Our toy range needs a programmable walking octopus robot with a wireless remote, for children of five and up, to sell through ordinary toy shops.
It will be played with indoors, on tables and hard floors, and handled roughly.

1. It walks on six legs. Its torso and head turn as far round as the child likes, and it then walks off the way the face points.
2. It walks at 20 mm/s or more and keeps within 15 degrees of the way it faces.
3. It stores a list of 15 commands, has three dances with music, and changes the colour of its face.
4. The remote has seven keys and works across a room of about 3 m. It is no wider than 60 mm, for small hands.
5. Two arms with toy blades are posed by hand and stay where they are put.
6. The robot runs at 4.5 V on household cells that parents can replace, and draws no more than 2.5 W while walking. The remote has its own cells.
7. The robot is at most 240 mm high, and at most 230 mm wide with the arms in any pose. The set weighs at most 550 g with cells.
8. A child will hold a leg while it walks, twist the torso and drop the toy. None of this may break it.
9. EN 71-1 and EN 62115 apply. In particular, cells sit behind doors that need a tool, door screws can't get lost, and no edge is sharp.
10. We expect to sell 150,000 sets a year. This is a cheap product, and cost comes before refinement.

## Design

## What the brief really asks

The hard need is the first: endless turning, then walking wherever the face points. The loads are small. I take the robot at 0.4 kg, so about 4 N rests on three feet at each step. The child is the worse load: a held leg or a twisted torso must slip something before it breaks something.

## Making the stride follow the face

| Option | What it brings | Verdict |
|---|---|---|
| A motor for each leg axis | 12 actuators and their wiring | Too dear |
| Gait motor in the hub | Leads across an endless waist need sliding contacts, and the stride keeps the hub's direction | Fails need 1 without more mechanism |
| Gait motor in the torso, pushing down through the waist | Two motors in all, no wire across the waist, and the push turns with the face | Chosen |

Two followers reach down from the torso. Each swivels in a three-armed plate that moves three alternate legs. A bent wire rocker keeps each plate from turning with the torso. The cranks carry the plates round a circle of 2.5 mm radius, half a turn apart.

One crank would leave a follower free to tilt. I use two, 49 mm apart, kept in step by an idler. The 0.15 mm of play in the eyes then grows to only about ±0.2 mm at the lower plate.

## A leg that swings and lifts from one push

Each leg swings on an upright pin at radius 31 mm and lifts on a level pin at radius 38 mm, 43 mm above the floor. The plate's spoke slides in an eye at radius 20.5 mm.

- Swing: at most asin(2.5/10.5) = 13.8° each way, in legs that stand square to the course.
- Lift: about 8.2° each way, which parts the raised and standing feet by 2 × 18.5 × sin 8.2° = 5.3 mm.
- Price: each foot also moves 43 × sin 8.2° = 6 mm in or out, and scrubs.

At mid-step the standing feet lie at radius 50 mm, so the centre of mass may stray 25 mm from the axis. Cells at the back help to balance the face at the front.

Ribs and jambs in the hub stop a forced leg at 16.5° of swing and 10° of lift.

## Torque, speed and the child's hand

Both motors are size 130. The waist's gives about 0.88 mN m at 4,350 rpm, and 5.3 mN m stalled. In the gait it would turn the cranks at 102 rpm, which at 9 mm a turn makes only 15 mm/s; need 2 takes 20/9 × 60 = 133 rpm. So the gait's motor is wound with a quarter fewer turns of thicker wire, for about 0.88 mN m at 6,100 rpm, and 7.1 mN m stalled.

That motor draws 1.4 A as it starts, and the waist's 0.8 A. Together they would pass the 2 A of the battery plug, so the controller starts one after the other.

| Axis | Gearing | Speed | Needed | Available | Clutch slips at |
|---|---|---|---|---|---|
| Gait | 32/18 × 50/10 × 48/10 = 42.7 | 143 rpm | about 25 mN m peak, before eccentric friction | 0.88 × 42.7 × 0.69 = 26 mN m | 94 mN m |
| Waist | 40/10 × 50/10 × 80/10 = 160 | 27 rpm | 0.3 × 3 N of torso × 36 mm = 32 mN m | 0.88 × 160 × 0.73 = 103 mN m | 270 mN m |

The gait figure is weight, 4 × 18.5/17.5 × 2.5 = 11 mN m, plus scrub at a friction of 0.6, 0.6 × 4 × 43/17.5 × 2.5 = 15 mN m. Friction in the eccentrics may add 13 mN m. The motor then slows to about 133 rpm at the cranks at the peaks, but has reserve up to the clutch.

A 10:40 first stage, as in the waist, would give more torque but only 64 rpm, which is too slow for need 2. Hence 18:32.

Each train has a toothed clutch of six 45° ridges under a spring. At slip, a follower sees 94/2.5 = 38 N.

## The waist as bearing and gear

The waist gear is screwed to the hub. Its 76 mm flange runs in a groove of the torso shells and carries the torso. One deck has both the collar that runs in the gear's bore and the tube that holds the pinion, so a single moulding sets their centre distance.

## Cells, lights and leads

Three AA cells side by side take 43.5 mm, and the flat back is only 44 mm wide inside, which leaves no room for a box. Three AAA cells fit a 33.2 mm bay. The price is shorter play on a set.

The main board, speaker, switch and lamps all ride in the torso, with plugged leads. Infrared is cheaper than radio; its receiver looks out high on the back. The remote's two AAA cells lie side by side in a body 54 mm wide.

## Pieces and how they are made

At this volume moulds pay for every plastic piece but the diffuser. Walls are mostly 1.1 to 1.6 mm, with draft, and most gates lie on hidden or sunken faces.

| Pieces | Material | Process | Why |
|---|---|---|---|
| Shells, battery box, arms, leg covers, remote | White ABS | Injection moulding | Tough, good surface |
| Hub frames, deck, gearboxes | Black ABS | Injection moulding | Holds size, takes thread-forming screws |
| Waist gear, cranks, compound gears, long gear, clutch dogs, gimbals, plates | Acetal | Injection moulding | Slides well |
| Motor pinions, idler, clutch wheels, waist pinion, retainer, leg links | PA6 | Injection moulding | Gears run against acetal; links are tough |
| Followers | PA6-GF30 | Injection moulding | Long and thin, so stiffness counts |
| Face panel | Smoked PC | Injection moulding | Lamps shine through |
| Foot tips | TPE, 80 Shore A | Injection moulding | Grip; a softer one would scrub harder |
| Key mat | Silicone | Rubber moulding | Keys and springs in one |
| Diffuser | PET film | Die cutting | Flat |
| Rockers, clutch springs | Spring steel | Bending and coiling | Round wire |

Motors, pins, screws, contacts, speaker, switch and friction rings are bought. Boards are etched and assembled.

## Arms that stay put

A rubber ring at each shoulder and elbow gives friction. An arm of about 9 g needs at most 0.09 N × 65 mm = 6 mN m; I estimate 30 to 40 mN m from the rings. The blades keep a blunt rim about 4 mm thick.

## Building and opening it

1. Screw the waist gear to the upper hub frame, build both gearboxes, and join them on the deck.
2. Set this drive in the gear. Join the plates and rockers from below, then close the hub.
3. Build the legs on the bench, slide each onto its spoke, and press in its swing pin from below.
4. Fit each arm to its shell, and the speaker to the left one. Slide on the left shell. Lay in face, board and battery box, plug in the leads, and close the right shell with four screws.
5. Fit cells and door.
6. Build the remote up from its front: key mat, board, back, cells and door.

Those four screws, all from one side, open the torso for repair. Cells need only the door.

## Check against the brief

| Need | Verdict |
|---|---|
| 1 Endless turning, walks as it faces | Turning met: the waist has no stop, and no wire crosses it. The push follows the face; how truly the robot does is open under need 2 |
| 2 20 mm/s, within 15° | Not yet met, and to be tested. I estimate 9 to 17 mm a crank turn, or 21 to 41 mm/s at 143 rpm, so the low end passes by only 7% on an estimate, and the speed isn't shown. On very grippy floors it may stray 25°, and drop to about 9 mm/s on half-spent cells. Both would miss the need, so the lift pins must come lower than 43 mm, to scrub less; how far the harder soles help there, only a test can tell |
| 3 Commands, dances, colours | Hardware provided; software to be written and tested |
| 4 Remote | Seven keys, and 54 mm of the 60 allowed: met. Range to be tested, above all from the front; if it falls short there, a second receiver must look out that way |
| 5 Arms hold | To be tested, also with worn rings; by estimate at least 30 mN m against 6 |
| 6 4.5 V, 2.5 W walking | Voltage met: 3 × 1.5 = 4.5 V. Power to be tested: about (0.4 + 0.08) A × 4.5 V = 2.2 W, where the 0.08 A is the price of the stronger gait motor. Dances can draw more |
| 7 Size | Met: 210 mm high of 240, and 2 × (51 + 74 × cos 50° + 1.5) = about 200 mm wide of 230 in the widest pose |
| 7 Mass | Budget 410 g; the pieces may come to 470 g, of 550 g allowed. To be weighed |
| 8 Abuse | Clutches and stops provided. Drops to be tested. At clutch slip the long follower's narrow neck, with a section modulus of about 7 mm³, sees 38 × 20/7 = about 110 MPa, roughly all that damp PA6-GF30 bears: thicken it or let the clutch slip sooner, then test |
| 9 Safety | Doors that need a screwdriver, captive door screws and blunt blades provided; full standards to be tested |
| 10 Cost | Not costed; the many small mouldings are the risk, and have to be priced before the moulds are ordered |

The weak spots are scrubbing feet and the lack of a current cut-off below the 1.1 A fuse: a held leg leaves the motor drawing about 0.67 A until the child lets go. The main board must get a current sense by which the controller stops the motor. It isn't in the model yet, so the motor's heating stays open under EN 62115.

Before release, the hard soles and the gait motor have to be tested on smooth tables, grippy floors and half-spent cells. Walking leaves only about 2.5 − 2.2 = 0.3 W under need 6, so the same tests have to measure the power.

design.py (build123d, millimetres) builds the pieces and their assembly, and ends with product, the parts list, where each made piece names the folder of its shop programs. Its other words: bodies: what moves as one, the first standing still; joins: how the copies of a body hold; joints: a tree, each at 0 in the pose drawn; flexible: thin and springy; loops: pins that close a linkage; couples: gears, screws, belts and cables; cables: drawn only; order: each copy with the way it comes from, and how far; show: about six seconds of the product at work; along: threaded on before the wire is fixed; beside: lies by the product; yearly: how many are made in a year; spec: the ratings, loads, sizes and flows of such a product; turn: leaves its place by turning; drives: what moves each axis; balances: it walks, flies, swims or balances. Part 1 of 3:

FILE: design.py
"""Six-legged programmable toy robot with its infrared remote."""

import functools
import math

from build123d import *


DRAFT, PIN_DRAFT = 0.7, 0.55
WALL, HUB_WALL, REMOTE_WALL = 1.5, 1.6, 1.5

# Thread-forming screws: 2.6 closes the shells, limbs, hub and gearboxes, and 2.2 holds the rest
PILOT, CLEAR, BOSS, HEAD_ROOM = 2.1, 2.9, 5.2, 5.4
SMALL_PILOT, SMALL_CLEAR, SMALL_BOSS, SMALL_HEAD_ROOM = 1.75, 2.5, 4.4, 4.8
PIN, PIN_BORE = 2.0, 2.1  # steel pins, and the bore that runs on them
LEAD = 0.4  # lead-in chamfers
GATE_SINK = 0.6  # how far a gate lies under a running face

# Waist ring, skirt and spine
RING_R, RING_Z, RING_TOP = 40.5, 65, 72
SKIRT_R, SKIRT_TOP = 35.5, 103
SPINE_HALF, BACK_Y = 23.5, 29
SHOULDER_Y, SHOULDER_Z, SHOULDER_X, SHOULDER_R = 1, 125, 42, 16
SHOULDER_FLOOR = 38  # the recess in which the arm's root turns

# The head's front is a cylinder about an axis across the torso; v runs up the face
FACE_R, FACE_LEAN = 122, 31
FACE = Plane((0, 66.6, 100), x_dir=(1, 0, 0), z_dir=(0, -math.cos(math.radians(FACE_LEAN)), math.sin(math.radians(FACE_LEAN))))
FACE_W, FACE_H, FACE_CORNER = 67.5, 128, 32.5
RIM = [(0, 66.6), (13, 64.6), (25, 58), (33.5, 46.5), (36.6, 31), (38, 7), (39.6, -17), (40.5, -41), (40.2, -54), (38.3, -65), (32.5, -73.6), (21, -78.1), (10, -79.4), (0, -80)]  # x, v
RIM_DEPTH, RIM_STEP, BEZEL = 6, 2.6, 2.1
HEAD_BACK_Y = 18
SHELL_SCREWS = [(18.2, 178, 0), (-45.7, 118.5, 15), (-31.6, 77.2, 0), (24.8, 78.5, 0)]  # y, z, and the x at which the bosses meet
LIP_H, LIP_T, SPIGOT_D, SHELL_SEAT = 1.2, 0.7, 4.2, 2.7  # the left shell's lip and spigots; from where the bosses meet to the screws' heads
IR_Z = 197.5
SPEAKER_AT, SPEAKER_D, SPEAKER_X = (-6, 156), 28, 22.5  # y, z; the x of its rim

# Battery box: across, height above the floor, and out of the back
BACK = Plane((0, BACK_Y, 0), x_dir=(-1, 0, 0), z_dir=(0, 1, 0))
PANEL_HALF, PANEL_LOW, PANEL_TOP = 20.3, 97, 172.5
DOOR_HALF, DOOR_LOW, DOOR_TOP, DOOR_T = 19, 98.4, 157.3, 1.5
DOOR_SCREW_Z, SWITCH_Z, SWITCH_TRAVEL, SWITCH_HOLES = 95, 164.5, 3, 19
CELL_D, CELL_L, CELL_PITCH = 10.3, 44.3, 11  # AAA cell, IEC R03
BAY_DEPTH, BAY_WALL, CELL_DEPTH = 12.7, 1.2, 7.3  # depths are from the outer face
BAY_Z, CRADLES = 126.7, (-16, 16)
DOOR_RIB_T, DOOR_RIB_H, DOOR_RIB_L = 1, 4, 48.6  # the door's ribs between the cells
STRIP, BUTTON, COIL_L, COIL_WIRE = 0.3, 0.9, 4.8, 0.6  # the contacts' plate, the button at plus and the spring at minus as fitted
DOOR_SCREW_L, DOOR_SCREW_NECK, INSERT_D, INSERT_L, CLIP_ROOM = 6.5, 3.5, 3.5, 4, 0.9  # captive M2.5 screws in brass inserts

# Arms
ROOT_D, ROOT_X, ARM_SWEEP, UPPER_ARM, FOREARM = 20, 51, 50, 24, 29
KNUCKLE_D, KNUCKLE_T, LINK_HALF, LINK_T = 12.6, 6.4, 6.3, 4.6
ELBOW_SEAT = KNUCKLE_T - 2.4  # the elbow screw seats on its post here, and squeezes a ring by a fifth
TUBE_D, TUBE_HALF, BLADE_T, BLADE_EDGE = 13.6, 7.4, 4.8, 2
ARM_POSE = {-1: (-12, 43), 1: (-41, 58)}  # side: shoulder and elbow angles

# Hub and legs
HUB_R, HUB_LOW, HUB_TOP, COLUMN_R, LUMP_LOW = 28.5, 34.8, 67.2, 28.5, 21.5
# Each leg swings on an upright pin, and lifts on a level one that lies further out and low, so that its foot rises with little scrub
SWING_R, LIFT_R, LIFT_Z = 31, 38, 43
EYE_R, EYE_Z, SPOKE_D, SPOKE_END = 20.5, 52, 4.5, 26  # a spoke of its tripod plate slides in the eye at its inner end
SWING_STOP, LIFT_STOP = 16.5, 10  # degrees each way
LEG_AZIMUTHS = [0, 60, 120, 180, 240, 300]
COLUMN_AZIMUTHS = [a + 30 for a in LEG_AZIMUTHS]
COVER_R, COVER_WALL = 48, 1.1
COVER_CROWN = [(-2, 61.6), (5, 61.2), (12, 60), (17.8, 56.2), (21.6, 48.8), (23.2, 37), (21.2, 20.3), (17, 8.6), (10, -1.6)]  # out, up: down the middle
COVER_FLANK = [(-2, 57), (4.4, 56.6), (10.2, 55.4), (14.4, 52), (17, 45.8), (18, 36), (17, 20.3), (13.8, 9.2), (8, -0.8)]  # and 14 to each side
COVER_WIDTHS = [(-6, 9.1), (20.3, 11), (46, 13), (66, 12.6)]  # height, half width
COVER_SLOTS, COVER_GROOVE, COVER_SCREW_Z, SHIN_WEB = (25.5, 33.3), 20.3, 15.8, 9
ROCKER_R, ROCKER_Z, ROCKER_L, ROCKER_ENDS, ROCKER_D, ROCKER_BEND = 13.4, 41, 13, (-10.8, 13.2), 2, 2.5

# Gears: module 0.5, 20 degrees; pinions and cranks are shifted out, and the wheels that they meet are shifted in and thinned for backlash
MODULE, SHIFT, BACKLASH = 0.5, 0.35, 0.1
PINION, WHEEL, CRANK_WHEEL, CLUTCH_WHEEL, IDLER_WHEEL, WAIST_WHEEL = 10, 40, 48, 50, 52, 80
GAIT_PINION, GAIT_WHEEL = 18, 32  # the gait's first stage
MOTOR_D, MOTOR_FLATS, MOTOR_L, MOTOR_SHAFT, MOTOR_BOSS, MOTOR_HOLES = 20.4, 15.4, 25.1, 11.8, 6.15, 12.4  # size 130
MOTOR_SEAT = 1  # the wall under a motor screw's head


def centres(teeth, other=PINION):
    return MODULE * (teeth + other) / 2


def polar(r, angle, start=(0, 0)):
    return (start[0] + r * math.cos(math.radians(angle)), start[1] + r * math.sin(math.radians(angle)))


def bearing(a, b):
    return math.degrees(math.atan2(b[1] - a[1], b[0] - a[0]))


SPEAKER_SCREWS = [polar(SPEAKER_D / 2 + 2.1, a, SPEAKER_AT) for a in (95, 215)]

# Gait gearbox, in y and z: two cranks in step, far apart, carry both followers round without tilting them
THROW, ECCENTRIC_D = 2.5, 10.4
CRANK_BEND = 5 * 360 / (IDLER_WHEEL + CRANK_WHEEL)  # a whole number of teeth, so that both cranks are alike
IDLER = (-0.9, 111.7)
HIGH_CRANK = polar(centres(IDLER_WHEEL, CRANK_WHEEL), 90, IDLER)
LOW_CRANK = polar(centres(IDLER_WHEEL, CRANK_WHEEL), 270 + CRANK_BEND, IDLER)
LONG_GEAR = polar(centres(IDLER_WHEEL), 157, IDLER)
GAIT_GEAR = polar(centres(CLUTCH_WHEEL), 166, LONG_GEAR)
GAIT_MOTOR = polar(centres(GAIT_WHEEL, GAIT_PINION), 250, GAIT_GEAR)
GAIT_SCREWS, GAIT_PEG = [(11.6, 124.3), (-16.4, 135.2), (-22.5, 102.5)], (-45, 102.3)
CASE_HALF, CASE_WALL, PEG_X = 5.05, 1.2, 19
BLADE_IN, BLADE_OUT = 1.9, 4.9  # the followers' faces
PLATE_BORE, PLATE_Z, PLATE_T = 20.4, 64, 4  # the upper tripod plate's ring
SLEEVE_BORE, SLEEVE_LOW, SLEEVE_TOP = 5.75, 44, 54.3  # the lower tripod plate's sleeve
END_PLAY = 0.1  # on each face of both
RETAINER_SCREWS, RETAINER_T, RETAINER_BORE = [(6.2, -2.8), (6.2, 2.8)], 1.8, 17.8

# Waist gearbox, in x and y
WAIST_PINION = (0, -centres(WAIST_WHEEL))
WAIST_GEAR = polar(centres(CLUTCH_WHEEL), 158.5, WAIST_PINION)
WAIST_MOTOR = polar(centres(WHEEL), 102, WAIST_GEAR)
WAIST_FLOOR, WAIST_LID = 87.2, 96.7
WAIST_POSTS, WAIST_SCREW = [(15.4, -17.5), (-26.8, -13.9)], (-12, -33.1)

# The deck carries both gearboxes, and its collar runs in the waist gear's bore
WAIST_BORE, DECK_Z, DECK_T = 35, 73.3, 1.8
DECK_TAB, DECK_TAB_X = (2, 8), (27, 30.5)  # the y of both edges; the x of the socket's mouth and of the tip
FEET, FOOT_Z, FOOT_T = [(-15, 10.4), (15, 10.4)], 78, 1.6  # the gait gearbox's

# Face stack and main board
DIFFUSER_H, FILM, LAMP_H, FACE_POST_X = 113, 0.2, 99, 28.6  # heights are from the face's axis
LAMP_SCREW_V = 14.5
BOARD_Y, BOARD_T, BOARD_HALF, BOARD_LOW, BOARD_TOP, BOARD_EARS = 9.6, 1.0, 15.5, 152, 200.5, (173, 186)

# Remote: x across, y along, z out of its front
REMOTE_AT = (-107, -71)
REMOTE = [(17, 0), (27, 70.5), (11.8, 101)]  # the right half of its outline
REMOTE_FRONT, REMOTE_BACK, REMOTE_BOARD_Z, REMOTE_BAY_Y = 10, 14.4, 1.9, 41.5  # depths
PILL_D, PILL_T, KEY_TRAVEL = 4, 0.5, 0.6
KEYS = [(0, 83.5 - 10.5 * k, 14 + k, 8.2) for k in range(5)] + [(x, 28, 11.6, 12) for x in (-7, 7)]  # x, y, width, height
INDICATOR_Y = 93.5
REMOTE_SCREWS = [(x * s, y) for x, y in ((11, 7), (19.4, 70)) for s in (-1, 1)]
REMOTE_BOARD_SCREWS = [(-13.2, 47), (13.2, 47)]


# ---------------------------------------------------------------- sketches and features

def shape(points):
    """A polygon; a third number rounds that corner."""
    with BuildSketch() as s:
        Polygon(*[p[:2] for p in points], align=None)
        for p in points:
            if len(p) > 2 and p[2]:
                fillet(s.vertices().sort_by_distance((p[0], p[1], 0))[0], p[2])
    return s.sketch


def both_sides(half):
    """The outline whose right half is given."""
    return [*half, *[(-p[0], *p[1:]) for p in half[::-1] if p[0]]]


def above_and_below(half):
    """The outline whose upper half is given."""
    return [*half, *[(p[0], -p[1], *p[2:]) for p in half[::-1] if p[1]]]


def oblong(x0, x1, y0, y1, r=0):
    return shape([(x0, y0, r), (x1, y0, r), (x1, y1, r), (x0, y1, r)])


def discs(*circles):
    """Circles (centre, radius), run together."""
    with BuildSketch() as s:
        for centre, r in circles:
            with Locations(centre):
                Circle(r)
    return s.sketch


def belt(*circles):
    """The outline of a belt laid anticlockwise round circles (centre, radius)."""
    pairs = list(zip(circles, circles[1:] + circles[:1]))
    out = [bearing(a, b) - math.degrees(math.acos((ra - rb) / math.dist(a, b))) for (a, ra), (b, rb) in pairs]
    with BuildSketch() as s:
        with BuildLine():
            for k, ((a, ra), (b, rb)) in enumerate(pairs):
                CenterArc(a, ra, out[k - 1], (out[k] - out[k - 1]) % 360)
                Line(polar(ra, out[k], a), polar(rb, out[k], b))
        make_face()
    return s.sketch


def curved(*runs):
    """An outline from runs of points, each joined to the next by a line: three points are an arc, five are two arcs."""
    with BuildSketch() as s:
        with BuildLine():
            for run, after in zip(runs, runs[1:] + runs[:1]):
                for k in range(0, len(run) - 2, 2):
                    ThreePointArc(*run[k:k + 3])
                Line(run[-1], after[0])
        make_face()
    return s.sketch


def around(sketch, angles):
    return Sketch([Rot(0, 0, a) * f for a in angles for f in sketch.faces()])


def pad(sketch, z0, z1, on=Plane.XY, draft=DRAFT, mode=Mode.ADD):
    """Extrudes the sketch from z0 to z1, narrowing by the draft."""
    return extrude(on.offset(z0) * sketch, amount=abs(z1 - z0), dir=on.z_dir * math.copysign(1, z1 - z0), taper=draft, mode=mode)


def pocket(sketch, z0, z1, on=Plane.XY, draft=DRAFT):
    return pad(sketch, z0, z1, on, draft, Mode.SUBTRACT)


def tapered(sketch, z0, z1, on=Plane.XY, draft=DRAFT, mode=Mode.ADD):
    """As pad, by a loft, for outlines of many arcs."""
    edges = sketch.face().outer_wire().order_edges()
    by = abs(z1 - z0) * math.tan(math.radians(draft)) * math.copysign(1, sum((e @ (k / 2)).cross(e @ (k / 2 + 0.5)).Z for e in edges for k in (0, 1)))
    left = lambda t: Vector(-t.Y, t.X)
    corners = [e @ 0 + (left(e % 0) + left(b % 1)) * (by / (1 + (e % 0).dot(b % 1))) for b, e in zip([edges[-1], *edges], edges)]
    inner = [Edge.make_line(a, b) if e.geom_type == GeomType.LINE else Edge.make_three_point_arc(a, e @ 0.5 + left(e % 0.5) * by, b) for e, a, b in zip(edges, corners, corners[1:] + corners[:1])]
    return loft([on.offset(z0) * Face(Wire(list(edges))), on.offset(z1) * Face(Wire(inner))], ruled=True, mode=mode)


def turned(profile, on=Plane.XY, mode=Mode.ADD, arc=360):
    """Revolves a profile (r, z) about the plane's z axis."""
    return revolve(on * Plane.XZ.location * shape(profile), Axis(on.origin, on.z_dir), arc, mode=mode)


def posts(d, z0, z1, spots=((0, 0),), on=Plane.XY, draft=DRAFT, mode=Mode.ADD):
    """Round posts, d across at z0, narrowing by the draft toward z1."""
    h = abs(z1 - z0)
    planes = [Plane(on.from_local_coords((x, y, z0)), on.x_dir, on.z_dir * math.copysign(1, z1 - z0)) for x, y in spots]
    add([Solid.make_cone(d / 2, d / 2 - h * math.tan(math.radians(draft)), h, p) if draft else Solid.make_cylinder(d / 2, h, p) for p in planes], mode=mode)


def holes(d, z0, z1, spots=((0, 0),), on=Plane.XY, draft=0):
    posts(d, z0, z1, spots, on, draft, Mode.SUBTRACT)


def pilots(d, z0, z1, spots=((0, 0),), on=Plane.XY):
    """Cored holes for thread-forming screws, which enter at z0."""
    holes(d + 0.06, z0, z1, spots, on, PIN_DRAFT)


def seats(z0, z1, spots, on=Plane.XY):
    """Blind holes for pins, with their mouth at z0 and their floor at z1."""
    holes(PIN - 0.02, z1, z0, spots, on, -PIN_DRAFT)
    lead_in(PIN + 0.1, z0, math.copysign(1, z1 - z0), spots, on, 0.3)


def lead_in(d, z, way, spots=((0, 0),), on=Plane.XY, by=LEAD):
    """Chamfers the mouth at z of holes that run that way."""
    holes(d + 2 * by, z, z + way * (by + 0.1), spots, on, 45)


def bore(z0, z1, on=Plane.XY):
    """A hole that runs on a pin, cored from both ends."""
    for z in (z0, z1):
        holes(PIN_BORE, (z0 + z1) / 2, z, on=on, draft=-PIN_DRAFT)


def radial(azimuth, z=0):
    """The plane whose z runs out along the azimuth, with x along the tangent and y up."""
    return Plane((0, 0, z), x_dir=(*polar(1, azimuth + 90), 0), z_dir=(*polar(1, azimuth), 0))


ACROSS = Plane.YZ  # sketch in y and z, extrude along x
SIDE = Plane.XZ  # sketch in x and z, extrude along -y


# ---------------------------------------------------------------- torso

def on_face(x, v, depth):
    r = FACE_R - depth
    v = v * r / FACE_R if v < 0 else v
    return FACE.from_local_coords((x, v, math.sqrt(r * r - v * v)))


@functools.cache
def rim(inset):
    """Points (x, v) down one side of the head's outline, drawn in by inset."""
    edge = Edge.make_spline([(x, v, 0) for x, v in RIM], tangents=[(1, -0.03, 0), (-1, -0.05, 0)])
    spots = [(edge @ (k / 28), edge % (k / 28)) for k in range(29)]
    return [(0 if k in (0, 28) else p.X + inset * t.Y, p.Y - inset * t.X) for k, (p, t) in enumerate(spots)]


def ring(inset, depth, slope=0.0, inward=0.0):
    """The outline at a depth behind the front; slope gives the draft, and inward draws it toward the face's middle."""
    spots = [(x * (1 - 0.22 * inward), v * (1 - (0.3 if v < 0 else 0.17) * inward)) for x, v in rim(inset)]
    return [on_face(x, v, depth + slope * x) for x, v in spots]


def skin(bands):
    """The half solid that runs through bands of rings; the first and the last ring are flat."""
    curves = [[Edge.make_spline(r, parameters=list(range(len(r)))) for r in band] for band in bands]
    faces = [Shell.make_loft([Wire([c]) for c in band]).faces()[0] for band in curves]
    seam = [e for f in faces for e in f.edges() if abs((e @ 0.5).X) < 1e-4]
    ends = [(c, Edge.make_line(c @ 0, c @ 1)) for c in (curves[0][0], curves[-1][-1])]
    faces += [Face(Wire(end)) for end in ends] + [Face(Wire(seam + [line for _, line in ends]))]
    solid = Solid(Shell(faces))
    return solid if solid.volume > 0 else Solid(solid.wrapped.Reversed())


def bowl(step, wall):
    """Rings from the step behind the rim to the back of the head, which ends inside the spine."""
    outer = ring(RIM_STEP, RIM_DEPTH + 0.6)
    top, low = outer[0].Z, outer[-1].Z
    back = [Vector(p.X * (22.5 - wall) / 38, HEAD_BACK_Y - wall, 81 + wall + (p.Z - low) / (top - low) * (105 - 2 * wall)) for p in outer]
    belly = [(a + b) / 2 + Vector(0.028 * a.X, 0, 0) for a, b in zip(step, back)]
    return [step, belly, back]


def front_cap(inner):
    return [[FACE.from_local_coords((x * 0.4, v * 0.3, FACE_R + 6)) for x, v in rim(0)], inner]


def head():
    front = [ring(2, 0, 0.014, k / 3) for k in (3, 2, 1, 0)]
    edge = [front[-1], ring(0.6, 0.55, 0.014), ring(0, 2, 0.014)]
    side = [edge[-1], ring(0.05, RIM_DEPTH - 1)]
    behind = [side[-1], ring(0.9, RIM_DEPTH), ring(RIM_STEP, RIM_DEPTH + 0.6)]
    return skin([front_cap(front[0]), front, edge, side, behind, bowl(behind[-1], 0)])


def head_room():
    lip = [ring(1.7, BEZEL, 0.016, k / 3) for k in (3, 2, 1, 0)]
    groove = [lip[-1], ring(1.8, 4.9, -0.016)]
    ledge = [groove[-1], ring(RIM_STEP + WALL - 0.1, 5.5, -0.016)]
    return skin([front_cap(lip[0]), lip, groove, ledge, bowl(ledge[-1], WALL)])


def spine(wall):
    """Half of the flat back, crowned on top."""
    half, low = SPINE_HALF - wall, RING_TOP - 1.5 + 1.8 * wall
    rows = []
    for x in (0, half / 2, half):
        back, crown = BACK_Y - wall - 0.016 * x, 0.03 * x + 0.011 * x * x
        top = [(back, 174 - 0.4 * wall - crown / 4), (back - 4.6 + 0.2 * wall, 185 - 0.9 * wall - crown * 0.7), (13, 194 - wall - crown)]
        rows.append(ACROSS.offset(x) * curved([(4 + 0.016 * x, low + 0.016 * x)], [(back, low + 0.016 * x)], top, [(4 + 0.016 * x, top[-1][1])]))
    with BuildPart() as p:
        loft(rows)
        fillet(p.faces().sort_by(Axis.X)[-1].edges().filter_by(lambda e: e.center().Y > 14 and e.center().Z > 100), 2.8 - wall)
    return p.part


def face_outline(grow):
    return oblong(-FACE_W / 2 - grow, FACE_W / 2 + grow, -FACE_H / 2 - grow, FACE_H / 2 + grow, FACE_CORNER + grow)


def panel_outline(half, low, top, tab, corner):
    """Battery panel or door, with the round tab for its screw; the ends rise a little to the seam, for draft."""
    with BuildSketch() as s:
        add(shape(both_sides([(0, low - 0.3), (half, low, corner), (half, top, corner), (0, top + 0.3)])))
        with Locations((0, DOOR_SCREW_Z)):
            Circle(tab)
    return s.sketch


def scoop(grow, depth):
    """The shallow recess at a corner of the chin, with a sloping edge."""
    outline = lambda g: curved([(22 - g, 66)], [(22.2 - g, 88.2), (23.4 - 0.83 * g, 91.2 + 0.55 * g), (26.2 - 0.45 * g, 93.2 + 0.9 * g)], [(46, 103 + 1.1 * g)], [(46, 66)])
    body = loft([SIDE.offset(y) * outline(grow + g) for y, g in ((46, 0), (52.5, 0), (57, 3.4))], ruled=True, mode=Mode.PRIVATE)
    return body - turned([(0, 10), (FACE_R - depth, 10), (FACE_R - depth - 0.8, 47), (0, 47)], FACE_AXIS, Mode.PRIVATE)


FACE_AXIS = ACROSS.shift_origin(FACE.origin)
HALF_TURN = Plane.XY.rotated((0, 0, -90))  # revolves start at -y and end at +y


@functools.cache
def torso_outside():
    with BuildPart() as p:
        turned([(0, RING_TOP - 1), (SKIRT_R, RING_TOP - 1), (SKIRT_R - 0.4, SKIRT_TOP - 1, 1.5), (SKIRT_R - 3, SKIRT_TOP + 0.8), (0, SKIRT_TOP + 4)], HALF_TURN, arc=180)
        pocket(oblong(-1, 50, BACK_Y - 3, 50), 60, 120, draft=0)
        turned([(0, RING_Z - 2), (RING_R, RING_Z + 0.1, 0.8), (RING_R, RING_TOP - 0.1, 1), (0, RING_TOP + 3.5)], HALF_TURN, arc=180)
        add(spine(0))
        # block at the foot of the back
        ends = ((SIDE.offset(2 - BACK_Y), 14, 87), (Plane((0, 34.2, 0), x_dir=(1, -0.03, 0), z_dir=(-0.03, -1, 0)), 11.3, 81.6))
        loft([on * shape([(0, RING_TOP - 1), (half, RING_TOP - 1), (half - 0.3, top - 0.3, 1), (0, top)]) for on, half, top in ends])
        # shoulder boss and the rib under it
        shoulder = ACROSS.shift_origin((0, SHOULDER_Y, SHOULDER_Z))
        turned([(0, 15), (SHOULDER_R + 0.6, 15), (SHOULDER_R, SHOULDER_X, 1.4), (0, SHOULDER_X)], shoulder)
        pad(oblong(SHOULDER_Y - 1.7, SHOULDER_Y + 1.7, SKIRT_TOP - 1, SHOULDER_Z - 14), 20, SKIRT_R - 3.5, ACROSS, 1)
        add(head())
        # scoops at the corners of the chin
        add(scoop(0, 1.4), mode=Mode.SUBTRACT)
    return p.part


@functools.cache
def torso_room():
    with BuildPart() as p:
        turned([(0, RING_TOP), (SKIRT_R - WALL, RING_TOP), (SKIRT_R - WALL - 0.4, SKIRT_TOP - 2.2), (SKIRT_R - 4, SKIRT_TOP - 1.1), (0, SKIRT_TOP + 2)], HALF_TURN, arc=180)
        pocket(shape([(-1, BACK_Y - WALL - 2), (50, BACK_Y - WALL - 3), (50, 50), (-1, 50)]), 60, 120, draft=0)
        # the groove that turns on the waist gear's flange
        turned([(0, 55), (35.3, 55), (35.3, HUB_TOP - 0.5), (38.15, HUB_TOP - 0.2), (38.15, HUB_TOP + 2.1), (33.4, HUB_TOP + 2.45), (31.3, HUB_TOP + 4.4), (0, HUB_TOP + 6)], HALF_TURN, arc=180)
        pad(curved([(0, -33.4), polar(33.4, -20), polar(33.4, 49)], [(0, 25.6)]), HUB_TOP + 2, RING_TOP + 0.5, draft=0)
        add(spine(WALL))
        pad(shape([(BACK_Y - 4, RING_TOP + 2.2), (32.2, RING_TOP + 2.2), (32.2, 80.2), (BACK_Y - 4, 85)]), 0, 9.6, ACROSS, 1.5)
        posts(2 * (SHOULDER_R - WALL) + 0.4, 14, SHOULDER_FLOOR - WALL, [(SHOULDER_Y, SHOULDER_Z)], ACROSS, 1)
        turned([(12.1, SHOULDER_FLOOR - 3), (14.1, SHOULDER_FLOOR - 3), (14, SHOULDER_X - WALL - 0.2), (12.4, SHOULDER_X - WALL - 0.2)], ACROSS.shift_origin((0, SHOULDER_Y, SHOULDER_Z)))
        add(head_room() - scoop(1.6, 5.4))
    return p.part


def socket(inner, outer, x):
    """Cut from the room, this leaves a tube that runs from x out to the shell's wall."""
    add(pad(outer, 45, x, ACROSS, 0.6, Mode.PRIVATE) - pad(inner, x, 45, ACROSS, 0.6, Mode.PRIVATE), mode=Mode.SUBTRACT)


def funnel(outline, x):
    """Added to the room, this widens the mouth of the socket at x; outline gives its opening, grown by so much."""
    loft([ACROSS.offset(x + along) * outline(grow) for along, grow in ((-0.1, 0.7), (1.2, -0.1))])


LIPS = [((-53.5, 88), 0.06, 0.48), ((-41, 84.6), 0.08, 0.92), ((32.2, 77), 0.15, 0.9), ((23, 184), 0.16, 0.96), ((14.6, 202), 0.66, 0.95)]  # near which edge of the room (y, z), and from where to where up it


def lip(spot, start, end, rows):
    """A strip along an edge of the seam; rows give x, and the depths in the wall between which it lies there."""
    edge = torso_room().edges().filter_by(lambda e: abs((e @ 0.5).X) < 0.01).sort_by_distance((0, *spot))[0]
    steps = [start + (end - start) * k / 4 for k in range(5)]
    steps = steps if (edge @ 1).Z > (edge @ 0).Z else [1 - t for t in steps]
    way = -1 if torso_room().is_inside(edge @ steps[2] + (edge % steps[2]).cross(Vector(0.3, 0, 0)) + Vector(0.1, 0, 0)) else 1
    sections = []
    for x, *depths in rows:
        sides = [Edge.make_spline([edge @ t + (edge % t).cross(Vector(way * depth, 0, 0)) + Vector(x, 0, 0) for t in steps]) for depth in depths]
        sections.append(Wire([*sides, *[Edge.make_line(sides[0] @ k, sides[1] @ k) for k in (0, 1)]]))
    return Solid.make_loft(sections, ruled=True)


def torso_shell(side):
    """The shell on the +x side; the screw heads sit in the one that is mirrored."""
    with BuildPart() as room:
        add(torso_room())
        for y, z, meet in SHELL_SCREWS:
            posts(BOSS if side > 0 else HEAD_ROOM + 2, side * meet, 45, [(y, z)], ACROSS, -PIN_DRAFT, Mode.SUBTRACT)
        # sockets for the gait gearbox's peg, the deck's tab and the main board's ears
        peg = lambda g: discs((GAIT_PEG, 1.55 + g))
        tab = lambda g: oblong(DECK_TAB[0] - 0.1 - g, DECK_TAB[1] + 0.1 + g, DECK_Z - 0.2 - g, DECK_Z + DECK_T + 0.2 + g)
        ears = [lambda g, z=z: oblong(BOARD_Y - 0.15 - g, BOARD_Y + BOARD_T + 0.15 + g, z - 2.7 - g, z + 2.7 + g) for z in BOARD_EARS]
        for outline, x in ((peg, PEG_X + 0.1), (tab, DECK_TAB_X[0]), *[(ear, BOARD_HALF + 0.2) for ear in ears]):
            socket(outline(0), outline(1.5), x)
            funnel(outline, x)
        # ribs behind the battery box and the face
        for z in (BAY_Z - 17, BAY_Z + 17):
            y = BACK_Y - BAY_DEPTH - BAY_WALL - 0.1
            pocket(oblong(y - 1.3, y + 0.3, z - 2.5, z + 2.5), 45, 11, ACROSS, 0.6)
        holes(3, 45, FACE_W / 2 - 1.8, [tuple(on_face(0, v, 5.5))[1:] for v in (-30, -8)], ACROSS, 0.6)
        if side > 0:  # the speaker's seat, and bosses for the two screws that hold its rim
            socket(discs((SPEAKER_AT, SPEAKER_D / 2 - 1.2)), discs((SPEAKER_AT, SPEAKER_D / 2 + 1.7)), SPEAKER_X - 2.5)
            posts(SPEAKER_D + 0.3, SPEAKER_X - 2.6, SPEAKER_X, [SPEAKER_AT], ACROSS)
            posts(SMALL_BOSS, SPEAKER_X - 2.5, 45, SPEAKER_SCREWS, ACROSS, -0.6, Mode.SUBTRACT)
    with BuildPart() as p:
        add(torso_outside())
        add(room.part, mode=Mode.SUBTRACT)
        add(face_opening(), mode=Mode.SUBTRACT)
        pocket(panel_outline(PANEL_HALF + 0.15, PANEL_LOW - 0.15, PANEL_TOP + 0.15, 6.65, 3.15), -3.5, 2, BACK, 0)
        pocket(shape(both_sides([(0, IR_Z - 2.6), (1.6, IR_Z - 2.5), (1.6, IR_Z + 2.5), (0, IR_Z + 2.6)])), -17, -5, BACK, 0)
        # the shoulder's recess
        holes(ROOT_D + 0.9, SHOULDER_X + 1, SHOULDER_FLOOR, [(SHOULDER_Y, SHOULDER_Z)], ACROSS, 1)
        holes(ROOT_D + 2.6, SHOULDER_X, SHOULDER_X - 1.2, [(SHOULDER_Y, SHOULDER_Z)], ACROSS, 45)
        holes(6.8, SHOULDER_FLOOR, SHOULDER_FLOOR - WALL, [(SHOULDER_Y, SHOULDER_Z)], ACROSS)
        # a lip on the left shell enters a rebate in the right one, and a spigot on each of its bosses enters the boss opposite
        for spot, start, end in LIPS:
            if side > 0:
                add(lip(spot, start, end, [(0.2, 0.04, LIP_T), (-LIP_H, 0.08, LIP_T - 0.25)]))
            else:
                add(lip(spot, start - 0.04, end + 0.03, [(-0.2, -0.3, LIP_T + 0.1), (LIP_H + 0.15, -0.3, LIP_T - 0.05)]), mode=Mode.SUBTRACT)
        for y, z, meet in SHELL_SCREWS:
            if side > 0:
                posts(SPIGOT_D, meet, meet - LIP_H, [(y, z)], ACROSS, 10)
                pilots(PILOT, meet - LIP_H, meet + (9 if z < 80 and y < 0 else 18), [(y, z)], ACROSS)
            else:
                if meet:  # the screw through the rim, whose mouth is built up flush with it
                    posts(HEAD_ROOM + 2, -meet, 0, [(y, z)], ACROSS, -PIN_DRAFT)
                    add(pad(discs(((y + 0.9, z), HEAD_ROOM / 2 + 2.8)), 35, 39.9, ACROSS, 15, Mode.PRIVATE) - torso_room())
                holes(SPIGOT_D + 0.2, -meet, LIP_H + 0.1 - meet, [(y, z)], ACROSS, 10)
                holes(CLEAR, -meet, SHELL_SEAT - meet, [(y, z)], ACROSS)
                holes(HEAD_ROOM - 0.2, SHELL_SEAT - meet, 45, [(y, z)], ACROSS, -0.5)
        if side > 0:
            pilots(SMALL_PILOT, SPEAKER_X - 2.5, SPEAKER_X + 2.6, SPEAKER_SCREWS, ACROSS)
            for r, a0, a1 in ((8, -50, 35), (11, -45, 45)):  # sound slots
                arcs = [[polar(r + d, a, SPEAKER_AT) for a in (a0, (a0 + a1) / 2, a1)] for d in (0.65, -0.65)]
                tapered(curved(arcs[0], arcs[1][::-1]), 34, SPEAKER_X, ACROSS, 0.6, Mode.SUBTRACT)
    return p.part


def face_layer(outer, inner):
    """A curved sheet between two depths behind the head's front."""
    return turned([(FACE_R - inner, -40), (FACE_R - outer, -40), (FACE_R - outer, 40), (FACE_R - inner, 40)], FACE_AXIS, Mode.PRIVATE)


def face_opening():
    return pad(face_outline(0), 90, FACE_R + 12, FACE, 0, Mode.PRIVATE) - face_layer(3.4, 60)


def make_left_shell():
    return torso_shell(1)


def make_right_shell():
    with BuildPart() as p:
        add(mirror(torso_shell(-1), Plane.YZ, mode=Mode.PRIVATE))
    return p.part


# The face's flange fills the groove behind the shells' rim
FACE_FLANGE = [[(36.1, 5)], [(34.6, 31.5), (24.6, 55.6), (1.2, 64.6)], [(-1.2, 64.6), (-24.6, 55.6), (-34.6, 31.5)], [(-36.1, 5)], [(-36.1, -31.5), (-25.9, -56.1), (-1.2, -66.2)], [(1.2, -66.2), (25.9, -56.1), (36.1, -31.5)]]


def make_face_panel():
    """Stands along z, the way it leaves its mould; the origin is on the axis of its curve."""
    with BuildPart() as p:
        revolve(ACROSS * Plane.XZ.location * curved([(FACE_R - 0.5, -36), (FACE_R + 0.3, 0), (FACE_R - 0.5, 36)], [(FACE_R - 3.9, 36)], [(FACE_R - 3.9, -36)]), Axis.X)
        pad(face_outline(0), 95, FACE_R + 2, draft=PIN_DRAFT, mode=Mode.INTERSECT)
        flange = turned([(FACE_R - 3.9, -40), (FACE_R - 2.8, -40), (FACE_R - 2.8, 40), (FACE_R - 3.9, 40)], ACROSS, Mode.PRIVATE)
        add(flange & tapered(curved(*FACE_FLANGE), 95, FACE_R + 2, draft=PIN_DRAFT, mode=Mode.PRIVATE))
        inside = revolve(ACROSS * Plane.XZ.location * curved([(FACE_R - 1.7, -36), (FACE_R - 0.9, 0), (FACE_R - 1.7, 36)], [(0, 36)], [(0, -36)]), Axis.X, mode=Mode.PRIVATE)
        add(inside & pad(face_outline(-1.3), 95, FACE_R + 2, draft=PIN_DRAFT, mode=Mode.PRIVATE), mode=Mode.SUBTRACT)
        spots = [(-FACE_POST_X, 0), (FACE_POST_X, 0)]  # posts for the reflector
        posts(SMALL_BOSS - 0.2, DIFFUSER_H, FACE_R - 0.9, spots, draft=-DRAFT)
        pilots(SMALL_PILOT, DIFFUSER_H, DIFFUSER_H + 6, spots)
    return p.part


# The diffuser's ears are notched for the reflector's screws
DIFFUSER = both_sides([(27, -32, 5), (27, -8), (32, -5), (32, -1.6), (FACE_POST_X - 1.6, -1.6, 1.2), (FACE_POST_X - 1.6, 1.6, 1.2), (32, 1.6), (32, 5), (27, 8), (27, 32, 5)])


def make_diffuser():
    with BuildPart() as p:
        pad(shape(DIFFUSER), 0, FILM, draft=0)
    return p.part


def make_reflector():
    """A white funnel from the lamp board to the diffuser."""
    top, low = DIFFUSER_H - FILM, LAMP_H
    ears, bosses = [(-FACE_POST_X, 0), (FACE_POST_X, 0)], [(0, -LAMP_SCREW_V), (0, LAMP_SCREW_V)]
    with BuildPart() as p:
        loft([Plane.XY.offset(z) * oblong(-x, x, -v, v, 4) for z, x, v in ((low, 11.2, 18.2), (top - 1.3, 25.2, 30.25))])
        pad(shape(both_sides([(27, -32, 5), (27, -8), (31.6, -3), (31.6, 3), (27, 8), (27, 32, 5)])), top, top - 1.3)
        loft([Plane.XY.offset(z) * oblong(-x, x, -v, v, 3) for z, x, v in ((low + 1.3, 11.1, 18.2), (top, 25.2, 30.2))], mode=Mode.SUBTRACT)
        pocket(oblong(-9.5, 9.5, -10.5, 10.5, 2), low + 1.3, low)
        posts(SMALL_BOSS, low + 1, low + 6, bosses)
        pilots(SMALL_PILOT, low, low + 6, bosses)
        holes(SMALL_CLEAR, top - 1.3, top, ears)
    return p.part


# ---------------------------------------------------------------- arms

def arm_link(x0, x1, depth):
    """The six-sided link of an arm, from its blunt end x1 to its pointed end x0, drafted both ways from z = 0."""
    way = math.copysign(1, x1 - x0)
    outline = shape(above_and_below([(x0, 2.8), (x0 + 3.6 * way, LINK_HALF, 1), (x1, LINK_HALF)]))
    pad(outline, 0, depth, draft=1.5)
    pad(outline, 0, -depth, draft=1.5)


ROOT = Plane((-UPPER_ARM, 0, 0), x_dir=(0, 1, 0), z_dir=(math.cos(math.radians(ARM_SWEEP)), 0, -math.sin(math.radians(ARM_SWEEP))))  # z runs out along the shoulder's axis
ROOT_END, STUB_END = SHOULDER_FLOOR - ROOT_X, SHOULDER_FLOOR - WALL - 1.25 - ROOT_X
STUB_D, STUB_FLATS, STUB_KEY = 6.4, 4.8, 1.4  # two flats key the flange, so that its screw stays tight
ROOT_OUTSIDE = [(0, ROOT_END), (ROOT_D / 2, ROOT_END), (ROOT_D / 2 - 0.15, -1.5, 3), (5.5, 3.2, 3), (0, 4)]
TENON_HALF, TENON, TENON_END = 1.5, (-1.4, 6.6), -3.5  # root and link are two mouldings, since their holes lie askew


def make_arm_root():
    """Turns in the shoulder's boss; z runs out along its axis."""
    r = ROOT_D / 2
    with BuildPart() as room:  # cored from the torso's side
        turned([(STUB_D / 2, ROOT_END - 1), (r - 1.5, ROOT_END - 1), (r - 1.8, -3), (5, 0.3), (STUB_D / 2 + 0.2, 0.3)])
        pocket(oblong(-TENON_HALF - 1.3, TENON_HALF + 1.3, 0, r), 1, TENON_END - 1.5, draft=2)
    with BuildPart() as p:
        turned(ROOT_OUTSIDE)
        add(room.part, mode=Mode.SUBTRACT)
        posts(STUB_D, STUB_END - STUB_KEY, ROOT_END + 1, draft=-PIN_DRAFT)  # the stub for the flange
        pocket(around(oblong(STUB_FLATS / 2, 4, -4, 4), (0, 180)), STUB_END - STUB_KEY, STUB_END + 0.2, draft=0)
        pilots(PILOT, STUB_END - STUB_KEY, TENON_END - 1.5)
        pocket(oblong(-TENON_HALF - 0.02, TENON_HALF + 0.02, TENON[0] - 0.02, TENON[1] + 0.02), TENON_END - 0.2, 5, draft=-PIN_DRAFT)
    return p.part


def make_upper_arm():
    """The origin is the elbow, x runs along the link and z toward the screw's head."""
    with BuildPart() as tenon:
        for z in (12, -LINK_T):
            pad(oblong(-35, -15, -TENON_HALF, TENON_HALF), 0, z, draft=PIN_DRAFT)
        pad(oblong(-3, 3, *TENON), TENON_END, 5, ROOT, 0, Mode.INTERSECT)
    dome = turned(ROOT_OUTSIDE, ROOT, Mode.PRIVATE)
    with BuildPart() as p:
        arm_link(-7.6, 2 - UPPER_ARM, LINK_T)
        for s in (-1, 1):
            pocket(shape([(-25, 1.6 * s), (-18.6, 1.6 * s), (-17.2, 0.7 * s), (-9.2, 0.7 * s), (-9.2, 2.2 * s), (-11.9, 4.9 * s), (-25, 4.9 * s)]), LINK_T, 1.8 - LINK_T)
        add(dome, mode=Mode.SUBTRACT)
        add(tenon.part & dome)
        pad(oblong(-9, -4, -3.5, 3.5), 0, LINK_T - 0.1, draft=2)
        posts(KNUCKLE_D, 0, KNUCKLE_T, draft=1)
        fillet(p.edges().filter_by(GeomType.CIRCLE).filter_by(lambda e: abs(e.arc_center.Z - KNUCKLE_T) < 0.01 and abs(e.arc_center.X) < 0.01), 0.6)
        holes(9.4, KNUCKLE_T, ELBOW_SEAT - 0.8, draft=2)
        holes(5.45, 0, KNUCKLE_T, draft=-DRAFT)
    return p.part


def forearm():
    """The origin is the elbow, x runs along the link and the blade's tip points to -y."""
    outer = [(15.8, -38.4), (29.5, -31.2), (41.6, -21), (49.6, -8), (45.6, 14)]
    middle = [(37.4, 9.2), (40, -3.8), (35.6, -15.2), (25.6, -25), (12.4, -34.2)]
    bevel = {BLADE_EDGE: [(19.8, -37.1), (29.7, -31.5), (41.9, -21.2), (49.9, -8), (45.4, 15)], BLADE_T + 0.1: [(18.9, -32.4), (28.9, -25.1), (37.3, -16.6), (41.9, -4.4), (39, 11.4)]}
    cells = [
        ([(18.6, -35.2), (29.4, -29.4), (39.4, -21.2)], [(36.2, -17), (28.4, -24.6), (17.8, -32.4)]),
        ([(41.2, -19.2), (46, -12.6), (48.6, -4.8)], [(41.4, -4.6), (40, -10.4), (37.3, -15.4)]),
        ([(48.8, -3.2), (48.2, 4.4), (44.9, 11.8)], [(39.2, 8.6), (41, 3), (41.5, -3.1)]),
    ]
    with BuildPart() as p:
        blade = curved(outer, middle)
        with BuildSketch(mode=Mode.PRIVATE) as band:
            add(blade)
            fillet(band.vertices().filter_by(lambda v: v.Y < -30 or v.Y > 12), 1.5)
        web = curved([(13.2, -33.4), (23.6, -21), (30, -5)], [(33, 5.6)], [(38, 8.6)], [(41, 3)], [(42, -4), (37.4, -16.4), (16, -34)])
        for z in (1, -1):
            tapered(band.sketch, 0, z * BLADE_T, draft=3)
            tapered(web, 0, z * 1.3, draft=3)
            posts(TUBE_D, 0, z * TUBE_HALF, [(FOREARM, 0)], draft=1)
        arm_link(7.6, FOREARM - 2, LINK_T)
        pad(oblong(4, 9, -3.5, 3.5), 0, 0.1 - LINK_T, draft=2)
        posts(KNUCKLE_D, 0, -KNUCKLE_T, draft=1)
        fillet(p.edges().filter_by(GeomType.CIRCLE).filter_by(lambda e: abs(e.arc_center.Z) > KNUCKLE_T - 0.01), 0.6)
        for cell in cells:
            for z in (1, -1):
                tapered(curved(*cell), z * (BLADE_T + 0.1), z * 0.7, draft=3, mode=Mode.SUBTRACT)
        for z in (1, -1):  # rim and ribs fall away from the blade's spine on both faces; the tip stays thick
            loft([Plane.XY.offset(z * high) * curved(line, [(56, 18)], [(56, -42)], [(21, -42)]) for high, line in bevel.items()], ruled=True, mode=Mode.SUBTRACT)
        holes(2, BLADE_T + 0.1, -1, [(15.4, -35.3)], draft=1)
        holes(TUBE_D - 3.2, TUBE_HALF, 2.4 - TUBE_HALF, [(FOREARM, 0)], draft=1)
        holes(TUBE_D - 3.6, -TUBE_HALF, 0.7 - TUBE_HALF, [(FOREARM, 0)], draft=10)
        # the link's pocket, with two ribs
        with BuildSketch(mode=Mode.PRIVATE) as hollow:
            add(shape(above_and_below([(9.2, 2.2), (11.9, 4.9), (FOREARM - 4, 4.9)])))
            with Locations((FOREARM, 0)):
                Circle(TUBE_D / 2 + 0.2, mode=Mode.SUBTRACT)
        tapered(hollow.sketch, LINK_T + 0.1, 1.8 - LINK_T, draft=1, mode=Mode.SUBTRACT)
        for y in (-1.7, 1.7):
            pad(oblong(8.6, FOREARM - 6, y - 0.65, y + 0.65), 1.5 - LINK_T, LINK_T - 2, draft=1)
        # the pivot for the upper arm's knuckle
        holes(9.2, -KNUCKLE_T, 0.6 - KNUCKLE_T, draft=10)
        holes(8.8, 0, 3.4 - KNUCKLE_T, draft=1)
        posts(5.1, ELBOW_SEAT, 3.2 - KNUCKLE_T, draft=-PIN_DRAFT)
        pilots(PILOT, ELBOW_SEAT, -4.6)
    return p.part


def make_right_forearm():
    with BuildPart() as p:
        add(mirror(forearm(), Plane.XZ, mode=Mode.PRIVATE))
    return p.part


def make_left_forearm():
    return forearm()


def make_shoulder_flange():
    """Keeps the arm in its boss, and squeezes the friction ring."""
    with BuildPart() as p:
        turned([(CLEAR / 2, 0), (5.4, 0), (5.4, -0.8), (6.6, -0.8), (6.6, 1.6), (4.8, 1.6), (4.6, STUB_KEY + 1.6), (CLEAR / 2, STUB_KEY + 1.6)])
        pocket(discs(((0, 0), STUB_D / 2 + 0.1)) & oblong(-STUB_FLATS / 2 - 0.06, STUB_FLATS / 2 + 0.06, -4, 4), 0, STUB_KEY, draft=0)
    return p.part


# ---------------------------------------------------------------- legs

def cover_body(wall):
    """The cover's outside, or its room: x runs out from its open side, and z is the height above the floor."""
    rows, flanks = [], []
    for y, points in ((-14, COVER_FLANK), (0, COVER_CROWN), (14, COVER_FLANK)):
        curve = Edge.make_spline([(x, y, z) for x, z in points], parameters=[0, 7, 14, 21, 29, 40, 56, 68, 80])
        if wall:
            spots = [(curve @ (k / 14), curve % (k / 14)) for k in range(15)]
            curve = Edge.make_spline([p + Vector(t.Z, 0, -t.X) * wall * 1.1 for p, t in spots], parameters=list(range(15)))
        corners = [curve @ 1, Vector(-4, y, -4), curve @ 0]
        rows.append(Wire([curve, *[Edge.make_line(a, b) for a, b in zip(corners, corners[1:])]]))
    for x in (-wall, 26):
        sides = [Edge.make_spline([(x, s * (half - wall - 0.026 * x), z) for z, half in COVER_WIDTHS]) for s in (1, -1)]
        flanks.append(Wire([*sides, *[Edge.make_line(sides[0] @ k, sides[1] @ k) for k in (0, 1)]]))
    with BuildPart() as p:
        add(Solid.make_loft(rows))
        add(Solid.make_loft(flanks), mode=Mode.INTERSECT)
        if not wall:
            fillet(p.edges().filter_by(lambda e: abs(e.center().Y) > 8 and e.center().X > 12), 1.3)
    return p.part


SOLE_HALF, SOLE_TOP, SOLE_X, SOLE_R = 7.2, 8, 8.5, 7  # from the cover's open side

def make_leg_cover():
    screw = [(0, COVER_SCREW_Z)]
    girth = lambda g: curved([(-2, -10.5 - g)], [(18.4 + g, -9.9 - g), (20.65 + g, 0), (18.4 + g, 9.9 + g)], [(-2, 10.5 + g)])
    with BuildPart() as p:
        add(cover_body(0))
        # one rib ties the screw's boss to the flanks, and a lower one bears on the shin when the top is pulled
        ribs = [pad(oblong(-13, 13, z - 0.45, z + 0.45), x, 24, ACROSS, -PIN_DRAFT, Mode.PRIVATE) for x, z in ((SHIN_WEB + 0.3, COVER_SCREW_Z), (SHIN_WEB - 0.12, SOLE_TOP + 0.8))]
        add(cover_body(COVER_WALL) - ribs - pad(discs((screw[0], BOSS / 2)), SHIN_WEB, 24, ACROSS, -DRAFT, Mode.PRIVATE), mode=Mode.SUBTRACT)
        pilots(PILOT, SHIN_WEB, 16.4, screw, ACROSS)
        pocket(curved([(-2, 9)], [(0, 7.5), (1.9, 2.9), (6.5, 1)], [(16, 1.5)], [(16, -6)], [(-2, -6)]), -15, 15, SIDE, 0)  # rounded toe
        pocket(oblong(-SOLE_HALF, SOLE_HALF, -2, 2.4, 0.6), 16, 8, ACROSS)  # notch in which the sole shows
        pocket(oblong(-6, 6.8, -10.4, 10.4, 1.5), 52, 65, draft=0)  # notch over the thigh
        for z in COVER_SLOTS:
            pocket(oblong(-6.6, 6.6, z - 2.7, z + 2.7, 0.7), 25, 15, ACROSS, 1.5)
        groove = loft([Plane.XY.offset(COVER_GROOVE + z) * girth(g) for z, g in ((-1.5, 1.1), (-0.3, 0), (0.3, 0), (1.5, 1.3))], ruled=True, mode=Mode.PRIVATE)
        add(pad(oblong(-2, 30, -16, 16), COVER_GROOVE - 1.5, COVER_GROOVE + 1.5, draft=0, mode=Mode.PRIVATE) - groove, mode=Mode.SUBTRACT)
    return p.part


# Leg link, gimbal and foot tip: x runs out from the swing pin, and z is the height above the floor
COVER_X, LIFT_X, LEVER = COVER_R - SWING_R, LIFT_R - SWING_R, SWING_R - EYE_R
THIGH_LOW, THIGH_MID, THIGH_TOP = 38.7, 50, 57.4
NOSE_X, NOSE_HALF, NOSE_LOW, THROAT = -LEVER - 1.5, 4.3, EYE_Z - 4.4, SPOKE_D + 0.35
SLOT_HALF, LIFT_PIN_L = 4, 12
TONGUE, TONGUE_HALF, TONGUE_LOW = (COVER_X + 4.6, COVER_X + 8.2), 5, 3.5
EYE = ACROSS.shift_origin((0, 0, EYE_Z))


def shin_channel(mode):
    """The shin is a channel, open toward the hub."""
    loft([ACROSS.offset(COVER_X + x) * shape(both_sides([(6.3 - g, 9.4 + g), (7.7 - g, 37.8 - g)])) for x, g in ((0, 0), (SHIN_WEB - 1.6, 0.15))], mode=mode)
    loft([ACROSS.offset(COVER_X + x) * shape(both_sides([(6.7 - g, low), (7.5 - g, 37.6 - g)])) for x, g, low in ((SHIN_WEB - 1.7, 0, 19.4), (15.6, 0.15, 23.4))], mode=mode)


def make_leg_link():
    """Thigh and shin in one."""
    end, web, screw, hip = COVER_X + 17.4, COVER_X + SHIN_WEB, [(0, COVER_SCREW_Z)], [(LIFT_X, LIFT_Z)]
    plan = shape(above_and_below([(NOSE_X, NOSE_HALF, 1), (-3.6, 6.3), (2, 6.4), (12, 7.7), (COVER_X + 1, 9.2), (end, 9.2, 2.6)]))
    with BuildPart() as p:
        tapered(plan, THIGH_MID, THIGH_TOP)
        tapered(plan, THIGH_MID, THIGH_LOW)
        pocket(shape([(-14, NOSE_LOW), (0.8 - LEVER, NOSE_LOW), (0.2, THIGH_LOW + 0.2), (COVER_X + 1, THIGH_LOW), (COVER_X + 1, THIGH_LOW - 1), (-14, THIGH_LOW - 1)]), -11, 11, SIDE, 0)
        pocket(shape([(end + 0.2, THIGH_MID + 0.3), (COVER_X + 11, 55.2), (COVER_X + 4.5, THIGH_TOP + 0.2), (end + 0.2, 59)]), -11, 11, SIDE, 0)
        # shin
        rows = [(THIGH_LOW, 1.4, 17.2, 8.9), (22.5, 1.7, 16.8, 8.2), (18.5, 1.8, SHIN_WEB, 8), (SOLE_TOP, 2, SHIN_WEB - 0.15, 7.4)]
        loft([Plane.XY.offset(z) * shape(above_and_below([(COVER_X + x0, half), (COVER_X + x1, half, 2.6)])) for z, x0, x1, half in rows], ruled=True)
        pad(oblong(*TONGUE, -TONGUE_HALF, TONGUE_HALF), SOLE_TOP, TONGUE_LOW, draft=1)
        shin_channel(Mode.SUBTRACT)
        holes(CLEAR, web - 3, web + 1, screw, ACROSS)
        # pockets between the ribs on top
        pocket(shape(above_and_below([(12.4, 6.5, 1.5), (COVER_X + 1, 7.9), (19.6, 7.9, 1.2)])), THIGH_TOP, THIGH_LOW + 1.1)
        pocket(oblong(20.7, end - 1.1, -8.1, 8.1, 1.5), THIGH_TOP, THIGH_LOW - 1.4)
        # the slot for the gimbal, the blind hole for the lift pin, and the eye with its lead-in
        slot = shape(above_and_below([(0.25 - LEVER, 3.1), (-3.6, 4.9), (1, 4.9), (2.4, SLOT_HALF), (11.2, SLOT_HALF, 1.2)]))
        for z in (THIGH_TOP, THIGH_LOW):
            tapered(slot, THIGH_MID, z, draft=-PIN_DRAFT, mode=Mode.SUBTRACT)
        holes(PIN, 8, -LIFT_PIN_L / 2, hip, SIDE)
        holes(PIN + 2, 7.2, 6.1, hip, SIDE, 45)
        turned([(0, NOSE_X - 0.2), (THROAT / 2 + 0.55, NOSE_X - 0.2), (THROAT / 2, -LEVER - 0.25), (THROAT / 2, 1 - LEVER), (0, 1 - LEVER)], EYE, Mode.SUBTRACT)
    return p.part


def make_foot_tip():
    """A firm rubbery sole between the cover's flanks. Its wedge lies over the cover's sloping toe, which keeps it on the shin's tongue"""
    sole = [polar(SOLE_R, a, (COVER_X + SOLE_X, SOLE_R)) for a in (215, 255, 287)]
    with BuildPart() as p:
        pad(curved([(COVER_X + 2.4, SOLE_TOP)], sole, [(COVER_X + 10.7, 2.3)], [(COVER_X + 14, SOLE_TOP - 0.6)], [(COVER_X + 14.05, SOLE_TOP)]), -SOLE_HALF, SOLE_HALF, SIDE, 0)
        pad(oblong(COVER_X, COVER_X + 16, -SOLE_HALF, SOLE_HALF), SOLE_TOP, -1, draft=2, mode=Mode.INTERSECT)
        pocket(oblong(TONGUE[0] + 0.15, TONGUE[1] - 0.15, 0.15 - TONGUE_HALF, TONGUE_HALF - 0.15), SOLE_TOP, TONGUE_LOW - 0.2, draft=1)  # 0.3 tight on the tongue
    return p.part


HIP_SEAT, SWING_PIN_Z, SWING_PIN_L = 62.7, 31.2, 35  # the underside of the bosses that hold the swing pins' upper ends
BARRELS = [(HUB_LOW + 0.1, 40), (55.2, HIP_SEAT - 0.1)]


def make_hip_gimbal():
    """A bow with two barrels that turn on the swing pin. Its boss carries the lift pin, and a pad above steadies the thigh's cheeks."""
    (low, low_top), (high, top) = BARRELS
    bow = [(0, low + 0.5), (4.6, low + 0.5), (LIFT_X + 2, LIFT_Z - 2), (LIFT_X + 2, LIFT_Z + 2), (7.2, high + 1), (3, top - 0.5), (0, top - 0.5), (0, high + 0.1), (3, high - 3, 1), (3.4, low_top + 2, 1), (0, low_top - 0.1)]
    with BuildPart() as p:
        for y in (-1, 1):
            pad(shape(bow), 0, 1.6 * y, SIDE)
            posts(5.4, 0, (SLOT_HALF - 0.05) * y, [(LIFT_X, LIFT_Z)], SIDE)
            posts(3.4, 0, (SLOT_HALF - 0.05) * y, [(5, high - 0.7)], SIDE)
        for z0, z1 in BARRELS:
            turned([(0, z0), (2.5 - LEAD, z0), (2.5, z0 + LEAD), (2.5, z1 - LEAD), (2.5 - LEAD, z1), (0, z1)])
        holes(PIN_BORE, low, top)
        lead_in(PIN_BORE, low, 1)
        holes(PIN_BORE, -SLOT_HALF, SLOT_HALF, [(LIFT_X, LIFT_Z)], SIDE)
        for y in (-1, 1):
            lead_in(PIN_BORE, (SLOT_HALF - 0.05) * y, -y, [(LIFT_X, LIFT_Z)], SIDE, 0.3)
    return p.part


# ---------------------------------------------------------------- hub

COLUMNS = [polar(COLUMN_R, a) for a in COLUMN_AZIMUTHS]
GEAR_SCREWS = [polar(COLUMN_R + 0.5, a) for a in COLUMN_AZIMUTHS]
HIPS = [polar(SWING_R, a) for a in LEG_AZIMUTHS]
UPPER_LEGS, LOWER_LEGS = LEG_AZIMUTHS[1::2], LEG_AZIMUTHS[::2]  # the tripods of the upper and the lower plate
ROCKER_AZIMUTHS = (UPPER_LEGS[1], LOWER_LEGS[0])
HUB_UNDER, COLUMN_D, COLUMN_FOOT = HUB_LOW - 1.6, 4.8, HUB_LOW - 1.5  # the columns' feet are the lower frame's pilots
HUB_SEAT = COLUMN_FOOT - 1.6  # for the screws' heads


def tilted(point, angle, about):
    return polar(math.dist(about, point), bearing(about, point) + angle, about)


# Where a leg's inner end meets the hub's stops: a rib under the ceiling, a rib on the floor, and a jamb at each side
STOP_ABOVE = tilted((NOSE_X + 0.1, THIGH_TOP), -LIFT_STOP, (LIFT_X, LIFT_Z))[1]
STOP_BELOW = [tilted((NOSE_X + x, NOSE_LOW), LIFT_STOP, (LIFT_X, LIFT_Z)) for x in (2.1, 0.4)]
STOP_BESIDE = tilted((NOSE_X + 2, NOSE_HALF + 0.55), -SWING_STOP, (0, 0))[1]


def make_upper_hub_frame():
    ceiling, lintel = HUB_TOP - HUB_WALL, STOP_ABOVE + 0.2
    with BuildPart() as p:
        turned([(HUB_R - 1.05, HUB_LOW), (HUB_R, HUB_LOW), (HUB_R + 0.4, ceiling), (34.6, ceiling), (34.6, HUB_TOP), (20, HUB_TOP), (20, ceiling), (HUB_R - 1.45, ceiling)])
        pocket(around(oblong(20, 33, -STOP_BESIDE - 0.6, STOP_BESIDE + 0.6), LEG_AZIMUTHS), HUB_LOW, lintel, draft=PIN_DRAFT)  # windows for the legs
        # stops, and bosses for the swing pins
        for side in (-1, 1):
            jamb = [(21.6, STOP_BESIDE), (26.6, STOP_BESIDE + 0.3), (26, STOP_BESIDE + 1.9), (21.6, STOP_BESIDE + 1.1)]
            pad(around(shape([(x, side * y) for x, y in jamb[::side]]), LEG_AZIMUTHS), NOSE_LOW, ceiling, draft=-PIN_DRAFT)
        pad(around(oblong(20.8, HUB_R - 1, -0.8, 0.8), LEG_AZIMUTHS), ceiling, STOP_ABOVE)
        holes(5.6, lintel - 1, HIP_SEAT, HIPS, draft=DRAFT)
        posts(5.8, HIP_SEAT, ceiling, HIPS, draft=-DRAFT)
        seats(HIP_SEAT, SWING_PIN_Z + SWING_PIN_L, HIPS)
        posts(COLUMN_D, COLUMN_FOOT + LEAD, ceiling, COLUMNS, draft=-0.6)
        posts(COLUMN_D, COLUMN_FOOT + LEAD, COLUMN_FOOT, COLUMNS, draft=45)
        pilots(PILOT, COLUMN_FOOT, COLUMN_FOOT + 19, COLUMNS)
        pilots(SMALL_PILOT, HUB_TOP, HUB_TOP - 10, GEAR_SCREWS)
    return p.part


WELL_LOW, FUNNEL = ROCKER_Z - ROCKER_L - THROW - 1.6, (32.2, 35.8)


def well(grow, funnel=0):
    """The slot for a rocker's lower leg, which widens where its web swings."""
    (t0, t1), leg, web = ROCKER_ENDS, ROCKER_D / 2 + 0.05 + grow, ROCKER_D / 2 + 1.5 + grow
    ends = (t0 - 0.3 - grow - 0.6 * funnel, t1 + ROCKER_D / 2 + 0.3 + grow + 0.4 * funnel)
    half = [(leg + funnel, ends[0]), (leg + funnel, t1 - 5 - grow / 2), (web + funnel / 2, t1 - 3 - grow / 2), (web + funnel / 2, ends[1])]
    return shape([(ROCKER_R + x, t) for x, t in both_sides(half)])
